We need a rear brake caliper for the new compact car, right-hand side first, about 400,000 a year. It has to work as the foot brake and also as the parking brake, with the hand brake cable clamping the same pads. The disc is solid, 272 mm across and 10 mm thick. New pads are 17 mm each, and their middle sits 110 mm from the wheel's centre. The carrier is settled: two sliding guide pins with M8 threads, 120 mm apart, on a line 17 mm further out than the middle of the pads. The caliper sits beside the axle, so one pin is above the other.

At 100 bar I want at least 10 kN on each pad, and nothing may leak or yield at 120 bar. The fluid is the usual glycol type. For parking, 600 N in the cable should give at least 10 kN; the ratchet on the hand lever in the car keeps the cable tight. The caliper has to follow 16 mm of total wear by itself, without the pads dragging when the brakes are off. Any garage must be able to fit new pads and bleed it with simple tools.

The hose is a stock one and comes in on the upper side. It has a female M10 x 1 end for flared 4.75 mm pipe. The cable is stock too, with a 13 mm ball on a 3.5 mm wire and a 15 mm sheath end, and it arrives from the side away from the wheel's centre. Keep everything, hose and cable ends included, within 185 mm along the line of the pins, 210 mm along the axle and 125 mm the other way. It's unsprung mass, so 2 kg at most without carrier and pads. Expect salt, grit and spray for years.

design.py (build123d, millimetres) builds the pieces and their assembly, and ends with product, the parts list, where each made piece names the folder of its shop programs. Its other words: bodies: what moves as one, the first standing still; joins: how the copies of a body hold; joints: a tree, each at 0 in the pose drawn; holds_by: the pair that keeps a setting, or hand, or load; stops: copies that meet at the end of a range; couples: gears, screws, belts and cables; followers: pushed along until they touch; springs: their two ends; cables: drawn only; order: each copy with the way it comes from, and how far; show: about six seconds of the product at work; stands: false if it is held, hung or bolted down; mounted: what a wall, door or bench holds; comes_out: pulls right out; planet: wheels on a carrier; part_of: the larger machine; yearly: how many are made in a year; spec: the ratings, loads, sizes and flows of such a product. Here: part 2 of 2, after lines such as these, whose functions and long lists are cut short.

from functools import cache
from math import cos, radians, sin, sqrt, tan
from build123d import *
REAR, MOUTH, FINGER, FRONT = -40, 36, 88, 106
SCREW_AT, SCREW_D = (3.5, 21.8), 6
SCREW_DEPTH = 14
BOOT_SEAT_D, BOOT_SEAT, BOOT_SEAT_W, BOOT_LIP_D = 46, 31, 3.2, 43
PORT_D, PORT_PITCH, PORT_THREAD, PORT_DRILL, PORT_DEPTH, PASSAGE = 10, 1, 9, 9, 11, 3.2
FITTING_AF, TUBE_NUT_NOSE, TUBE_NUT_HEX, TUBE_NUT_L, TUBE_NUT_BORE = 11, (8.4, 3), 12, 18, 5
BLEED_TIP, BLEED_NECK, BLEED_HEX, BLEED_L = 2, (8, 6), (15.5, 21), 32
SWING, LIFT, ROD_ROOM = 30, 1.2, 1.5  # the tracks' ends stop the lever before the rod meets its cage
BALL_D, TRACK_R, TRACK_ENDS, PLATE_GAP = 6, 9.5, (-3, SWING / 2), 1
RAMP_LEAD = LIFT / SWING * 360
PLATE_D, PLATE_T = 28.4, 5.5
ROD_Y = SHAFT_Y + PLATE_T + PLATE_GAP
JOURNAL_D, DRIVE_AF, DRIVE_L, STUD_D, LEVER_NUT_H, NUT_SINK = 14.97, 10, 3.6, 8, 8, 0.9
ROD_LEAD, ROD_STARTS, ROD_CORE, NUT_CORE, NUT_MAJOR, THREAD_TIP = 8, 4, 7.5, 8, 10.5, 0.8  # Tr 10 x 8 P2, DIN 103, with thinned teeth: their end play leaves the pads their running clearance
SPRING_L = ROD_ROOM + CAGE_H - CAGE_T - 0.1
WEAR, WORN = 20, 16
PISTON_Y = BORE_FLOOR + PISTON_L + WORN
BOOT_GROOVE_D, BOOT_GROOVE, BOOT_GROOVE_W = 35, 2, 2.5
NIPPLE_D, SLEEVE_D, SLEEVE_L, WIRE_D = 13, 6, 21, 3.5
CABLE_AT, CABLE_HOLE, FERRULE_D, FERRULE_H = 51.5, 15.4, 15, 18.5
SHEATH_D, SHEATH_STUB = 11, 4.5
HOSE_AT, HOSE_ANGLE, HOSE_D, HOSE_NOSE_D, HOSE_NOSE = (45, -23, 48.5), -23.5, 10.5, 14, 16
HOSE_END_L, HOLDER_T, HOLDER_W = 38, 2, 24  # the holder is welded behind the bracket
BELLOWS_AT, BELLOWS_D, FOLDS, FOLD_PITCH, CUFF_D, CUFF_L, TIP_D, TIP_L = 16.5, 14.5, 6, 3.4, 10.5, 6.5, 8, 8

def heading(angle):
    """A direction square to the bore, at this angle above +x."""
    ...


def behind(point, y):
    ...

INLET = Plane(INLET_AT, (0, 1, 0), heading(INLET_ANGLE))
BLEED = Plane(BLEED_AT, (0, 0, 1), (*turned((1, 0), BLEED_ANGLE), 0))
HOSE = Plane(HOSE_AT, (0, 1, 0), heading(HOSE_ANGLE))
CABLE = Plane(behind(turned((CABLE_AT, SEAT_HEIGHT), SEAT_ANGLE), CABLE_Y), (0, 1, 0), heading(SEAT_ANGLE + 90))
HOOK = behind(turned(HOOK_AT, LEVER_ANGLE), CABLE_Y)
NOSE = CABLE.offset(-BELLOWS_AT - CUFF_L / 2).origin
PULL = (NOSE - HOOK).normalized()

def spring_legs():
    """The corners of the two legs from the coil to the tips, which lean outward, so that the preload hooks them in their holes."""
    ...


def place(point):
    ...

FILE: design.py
def made(folder, material, finish, **more):
    return {"folder": folder, "material": material, "finish": finish, **more}


def bought(name, material, finish, **more):
    return {"bought": name, "material": material, "finish": finish, **more}


def thread(male, d, pitch, start, end):
    return {"male": male, "d": d, "pitch": pitch, "from": list(start), "to": list(end)}


def put(*copies, way=(0, 1, 0), travel=160, **more):
    return {"put": list(copies), "from": list(way), "travel": travel, **more}


def port_thread(plane):
    return thread(False, PORT_D, PORT_PITCH, plane.origin, plane.offset(-PORT_THREAD).origin)

CENTRE, INWARD, OUTWARD = place((0, 0, 0)), [0, 1, 0], [0, -1, 0]
PLATED = "#9a9078 zinc steel"
BALLS = ["Ball-1", "Ball-2", "Ball-3"]
CABLE_UNIT = "parking brake cable, 3.5 mm coated wire with ball nipple"
HOSE_UNIT = "brake hose 3.2 x 10.5 with M10 x 1 female end, EPDM lined"
BEARING_UNIT = "banded thrust ball bearing 15 x 28 x 9"

product = {
    "name": "Rear brake caliper",
    "yearly": 400000,
    "part_of": "car's rear brake",
    "stands": False,
    "mounted": ["Housing-1"],
    "pieces": {
        "Housing": made("housing", "aluminium A356", "#8b8378 cast aluminium", threads=[  # heat treated to T6 before it is machined
            port_thread(INLET), port_thread(BLEED), thread(False, SCREW_D, 1, behind(SCREW_AT, REAR), behind(SCREW_AT, REAR + SCREW_DEPTH))]),
        "Input shaft": made("input_shaft", "case-hardening steel 16MnCr5", "ground steel"),  # its outer end is zinc plated
        "Push rod": made("push_rod", "case-hardening steel 16MnCr5", "ground steel"),
        "Rod spring": made("rod_spring", "spring steel", "bright steel"),
        "Spring cage": made("spring_cage", "steel DC01", "bright steel"),
        "Ball cage": made("ball_cage", "steel DC01", "bright steel"),
        "Piston": made("piston", "cold-heading steel C10C", "chrome"),
        "Adjuster nut": made("adjuster_nut", "bolt steel 23MnB4", "bright steel"),
        "Adjuster washer": made("adjuster_washer", "steel DC01", "bright steel"),
        "Piston seal": made("piston_seal", "rubber EPDM", "black rubber"),
        "Piston boot": made("piston_boot", "rubber EPDM", "black rubber"),
        "Lever boot": made("lever_boot", "rubber EPDM", "black rubber"),
        "Bleed cap": made("bleed_cap", "rubber EPDM", "black rubber"),
        "Cable bellows": made("cable_bellows", "rubber EPDM", "#4a443e rubber"),
        "Bracket": made("bracket", "structural steel S355", PLATED),  # the cold-forming strip S355MC, which bends on half its thickness
        "Hose holder": made("hose_holder", "structural steel S355", PLATED),
        "Lever": made("lever", "structural steel S355", PLATED),  # the cold-forming strip S355MC, which bends on half its thickness
        "Torsion spring": made("torsion_spring", "spring steel", PLATED),
        "Pipe": made("pipe", "mild steel S235", "#45464a paint", set=True),  # double-wall brazed tube, bought with its zinc and polyamide coat
        "Tube nut": made("tube_nut", "cold-heading steel C10C", PLATED, threads=[thread(True, PORT_D, PORT_PITCH, (0, 0, TUBE_NUT_NOSE[1]), (0, 0, TUBE_NUT_HEX - 1))]),
        "Bleed screw": made("bleed_screw", "cold-heading steel C10C", PLATED, threads=[thread(True, PORT_D, PORT_PITCH, (0, 0, BLEED_NECK[1]), (0, 0, BLEED_HEX[0] - 1))]),
        "Bush": bought("wrapped composite bush 15 x 17 x 8", "mild steel strip with sintered bronze and PTFE lining", "tin-plated steel"),
        "Thrust race": bought("thrust washer AS 1528, 15 x 28 x 1", "bearing steel 100Cr6", "ground steel"),
        "Needle cage": bought("needle thrust bearing AXK 1528, 15 x 28 x 2", "bearing steel 100Cr6", "bright steel", grams=4),
        "Ball": {"bought": "BALL 6"},
        "Shaft O-ring": bought("ORING 14.5x2", "rubber EPDM", "black rubber"),
        "Nut O-ring": bought("ORING 6.5x1.5", "rubber EPDM", "black rubber"),
        "Bearing race": bought(BEARING_UNIT, "bearing steel 100Cr6", "ground steel", grams=15),
        "Bearing seat": bought(BEARING_UNIT, "bearing steel 100Cr6", "ground steel", grams=9),
        "Wave spring": bought("nested wave spring, three layers 27.6 x 23 x 0.3, 120 N at 2 high, free 4", "spring steel", "bright steel", flexible=True),
        "Housing circlip": bought("bore circlip DIN 472 35 x 1.5, groove 37 x 1.6", "spring steel", "blackened spring steel", flexible=True),
        "Piston circlip": bought("bore circlip DIN 472 30 x 1.2, groove 31.4 x 1.3", "spring steel", "blackened spring steel", flexible=True),
        "E-clip": {"bought": "DIN6799 12"},
        "Bracket screw": {"bought": "ISO4762 M6x16", "finish": PLATED},  # class 8.8, locked by a patch of adhesive on its thread
        "Lever nut": bought("serrated flange nut M8, class 8, zinc plated, DIN 6923", "steel, class 8", PLATED, threads=[thread(False, STUD_D, 1.25, (0, 0, NUT_SINK), (0, 0, LEVER_NUT_H))]),
        "Hose end": bought(HOSE_UNIT, "steel", PLATED, grams=46, threads=[port_thread(Plane((0, 0, -HOSE_NOSE), z_dir=(0, 0, -1)))]),
        "Hose": bought(HOSE_UNIT, "rubber EPDM", "black rubber"),
        "Cable end": bought(CABLE_UNIT, "PA6-GF30", "#5c554b plastic"),
        "Cable sheath": bought(CABLE_UNIT, "steel spiral in PA6", "black plastic", grams=5),
        "Cable nipple": bought(CABLE_UNIT, "steel", PLATED),
    },
    "bodies": {
        "frame": ["Housing-1"],
        "lever": ["Input shaft-1", "Lever-1", "Lever nut-1", "Cable nipple-1"],  # the nipple swivels in the hook and follows the wire
        "cage": ["Ball cage-1"],
        **{ball: [ball] for ball in BALLS},
        "rod": ["Push rod-1"],
        "bleeder": ["Bleed screw-1", "Bleed cap-1"],  # the cap is pulled off before bleeding
        "piston": ["Piston-1", "Bearing seat-1", "Wave spring-1", "Adjuster washer-1", "Piston circlip-1"],
        "nut": ["Adjuster nut-1", "Nut O-ring-1", "Bearing race-1"],
    },
    "joins": [
        ["Bush-1", "Housing-1", "press"],  # sold oversize for its 17 H7 seat, and drawn as fitted
        ["Hose holder-1", "Bracket-1", "weld"],
        ["Lever boot-1", "Housing-1", "press"],
        ["Piston boot-1", "Housing-1", "press"],  # its bead is also trapped behind the bore's lip
        ["Bleed cap-1", "Bleed screw-1", "snap"],
        ["Cable bellows-1", "Cable end-1", "press"],  # stretched over a barb
        ["Cable sheath-1", "Cable end-1", "press"],  # the cable's maker moulds the end over the sheath
    ],
    "joints": [
        {"name": "lever", "type": "hinge", "on": "frame", "moves": "lever", "at": CENTRE, "axis": OUTWARD, "range": [0, SWING]},
        {"name": "cage", "type": "screw", "on": "frame", "moves": "cage", "at": CENTRE, "axis": OUTWARD, "pitch": -RAMP_LEAD, "range": [0, SWING / 2]},  # no thread: it floats on the balls as they climb
        # the balls have no axles: they roll in the tracks, and the cage only spaces them
        *[{"name": ball, "type": "hinge", "on": "cage", "moves": ball, "at": place(heading(-120 * k) * TRACK_R + (0, ROD_Y - PLATE_GAP / 2, 0)), "axis": list(heading(-120 * k))} for k, ball in enumerate(BALLS)],
        {"name": "rod", "type": "slide", "on": "frame", "moves": "rod", "at": CENTRE, "axis": INWARD, "range": [0, ROD_ROOM]},
        {"name": "wear", "type": "slide", "on": "rod", "moves": "piston", "at": CENTRE, "axis": INWARD, "range": [-WORN, WEAR - WORN], "comes_out": True},
        {"name": "adjuster", "type": "hinge", "on": "piston", "moves": "nut", "at": CENTRE, "axis": INWARD, "holds_by": ["Adjuster nut-1", "Piston-1"]},
        {"name": "bleed", "type": "screw", "on": "frame", "moves": "bleeder", "at": place(BLEED.origin), "axis": list(BLEED.z_dir), "pitch": PORT_PITCH, "range": [0, 8 * 360], "comes_out": True},
    ],
    "couples": [
        {"follows": "cage", "drive": "lever", "ratio": 0.5, "between": ["Ball-1", "Input shaft-1"], "friction": True, "planet": True},
        *[{"follows": ball, "drive": "lever", "ratio": -TRACK_R / BALL_D, "between": [ball, "Input shaft-1"], "friction": True, "planet": True} for ball in BALLS],
        {"follows": "wear", "drive": "adjuster", "ratio": ROD_LEAD / 360, "between": ["Push rod-1", "Adjuster nut-1"], "starts": ROD_STARTS},  # fluid drives the piston, and the nut spins after it
    ],
    "followers": [{"joint": "rod", "between": ["Push rod-1", *BALLS], "toward": -1}],
    "stops": [
        {"joint": "lever", "at": 0, "between": ["Lever-1", "Bracket-1"]},
        {"joint": "lever", "at": SWING, "between": ["Input shaft-1", "Ball-1"]},
        {"joint": "bleed", "at": 0, "between": ["Bleed screw-1", "Housing-1"]},
        {"joint": "rod", "at": ROD_ROOM, "between": ["Push rod-1", "Spring cage-1"]},
        {"joint": "wear", "at": -WORN, "between": ["Piston-1", "Housing-1"]},
    ],
    "springs": [
        {"copy": "Rod spring-1", "from": ["rod", place((0, ROD_Y + PLATE_T, 0))], "to": ["frame", place((0, ROD_Y + PLATE_T + SPRING_L, 0))]},
        {"copy": "Torsion spring-1", "from": ["lever", place(spring_legs()[0][-1])], "to": ["frame", place(spring_legs()[1][-1])]},
        # boot and bellows are no springs: they only stretch and fold between their ends
        {"copy": "Piston boot-1", "from": ["frame", place((0, BOOT_SEAT, 0))], "to": ["piston", place((0, PISTON_Y - BOOT_GROOVE, 0))]},
        {"copy": "Cable bellows-1", "from": ["frame", place(CABLE.offset(-BELLOWS_AT).origin)], "to": ["lever", place(HOOK + PULL * SLEEVE_L)]},
    ],
    "cables": [{"d": WIRE_D, "finish": "#b5a68a plastic", "through": [
        ["frame", place(CABLE.offset(FERRULE_H + SHEATH_STUB).origin), list(-CABLE.z_dir)],
        ["frame", place(NOSE), list(-PULL)],
        ["lever", place(HOOK + PULL * SLEEVE_L), list(-PULL)], ["lever", place(HOOK), list(-PULL)]]}],

    "order": [
        put("Housing-1"), put("Bush-1", way=OUTWARD, travel=20), put("Shaft O-ring-1"), put("Thrust race-1"), put("Needle cage-1"), put("Input shaft-1", travel=180),
        put("Ball cage-1"), put(*BALLS), put("Push rod-1"), put("Rod spring-1"), put("Spring cage-1"), put("Housing circlip-1"), put("Piston seal-1"), put("Piston boot-1"),
        {"group": "nut", "steps": [put("Adjuster nut-1"), put("Nut O-ring-1", travel=10)]},
        {"group": "piston", "steps": [
            put("Piston-1"), put("@nut", way=OUTWARD, travel=50), put("Bearing race-1", "Bearing seat-1", way=OUTWARD, travel=50), put("Wave spring-1", way=OUTWARD, travel=50),
            put("Adjuster washer-1", way=OUTWARD, travel=50), put("Piston circlip-1", way=OUTWARD, travel=50)]},
        put("@piston", travel=110, lead=ROD_LEAD, at=CENTRE), put("Lever boot-1", way=OUTWARD, travel=30),
        {"group": "bracket", "steps": [put("Bracket-1"), put("Hose holder-1", travel=10)]},
        put("@bracket", way=OUTWARD, travel=70), put("Bracket screw-1", way=OUTWARD, travel=50), put("Lever-1", way=OUTWARD, travel=40), put("Lever nut-1", way=OUTWARD, travel=30),
        put("Torsion spring-1", way=OUTWARD, travel=15),  # its legs are squeezed together with pliers, and hook in as they spread
        put("Bleed screw-1", way=BLEED.z_dir, travel=20), put("Bleed cap-1", way=BLEED.z_dir, travel=15),
        # the nuts go on the straight tube, which is then flared and bent
        {"group": "pipe", "steps": [put("Tube nut-1"), put("Pipe-1", way=INLET.z_dir, travel=25), put("Tube nut-2", way=HOSE.z_dir, travel=25)]},
        put("@pipe", way=INLET.z_dir, travel=40),
        put("Hose end-1", "Hose-1", way=HOSE.z_dir, travel=25), put("E-clip-1", way=INWARD, travel=25),
        # the cable comes in one piece with its bellows on, and goes through the bracket nipple first
        put("Cable end-1", "Cable sheath-1", way=CABLE.z_dir, travel=30), put("E-clip-2", way=OUTWARD, travel=25), put("Cable bellows-1", way=-PULL, travel=8),
        put("Cable nipple-1", way=-PULL, travel=35),
    ],
    "spec": {
        "size": [166, 186, 111], "grams": 1800,
        "mates": [["Housing-1", "M10x1"], ["Housing-1", "holes 120"]],
        "loads": [{"in": "Housing-1", "bar": 120}, {"on": "Lever-1", "newtons": 600, "way": list(PULL), "at": place(HOOK)}, {"on": "Bracket-1", "newtons": 600, "way": list(-PULL), "at": place(CABLE.origin)}],
        "work": [{"drive": "lever", "by": "arm", "out": "rod", "travel": 1, "newtons": 10000, "rated": 30000}],  # the arm pulls through the car's hand lever and cable, whose ratchet holds the brake on
        "flows": [{"of": "brake fluid", "bar": 120, "in": place(HOSE.offset(HOSE_END_L + 12).origin), "out": place((0, 8, 16)), "bore": 2.5},
                  {"of": "brake fluid", "bar": 120, "in": place((0, 8, 16)), "out": place(BLEED.offset(10).origin), "open": {"bleed": 360}, "shut": {"bleed": 0}}],
    },
    "show": [
        {"move": {"lever": 22}, "seconds": 1.2}, {"move": {"lever": 0}, "seconds": 0.8},
        {"move": {"adjuster": -675}, "seconds": 1.5}, {"move": {"adjuster": 0}, "seconds": 1.5},
        {"move": {"lever": 22}, "seconds": 0.8}, {"move": {"lever": 0}, "seconds": 0.6},
    ],
}
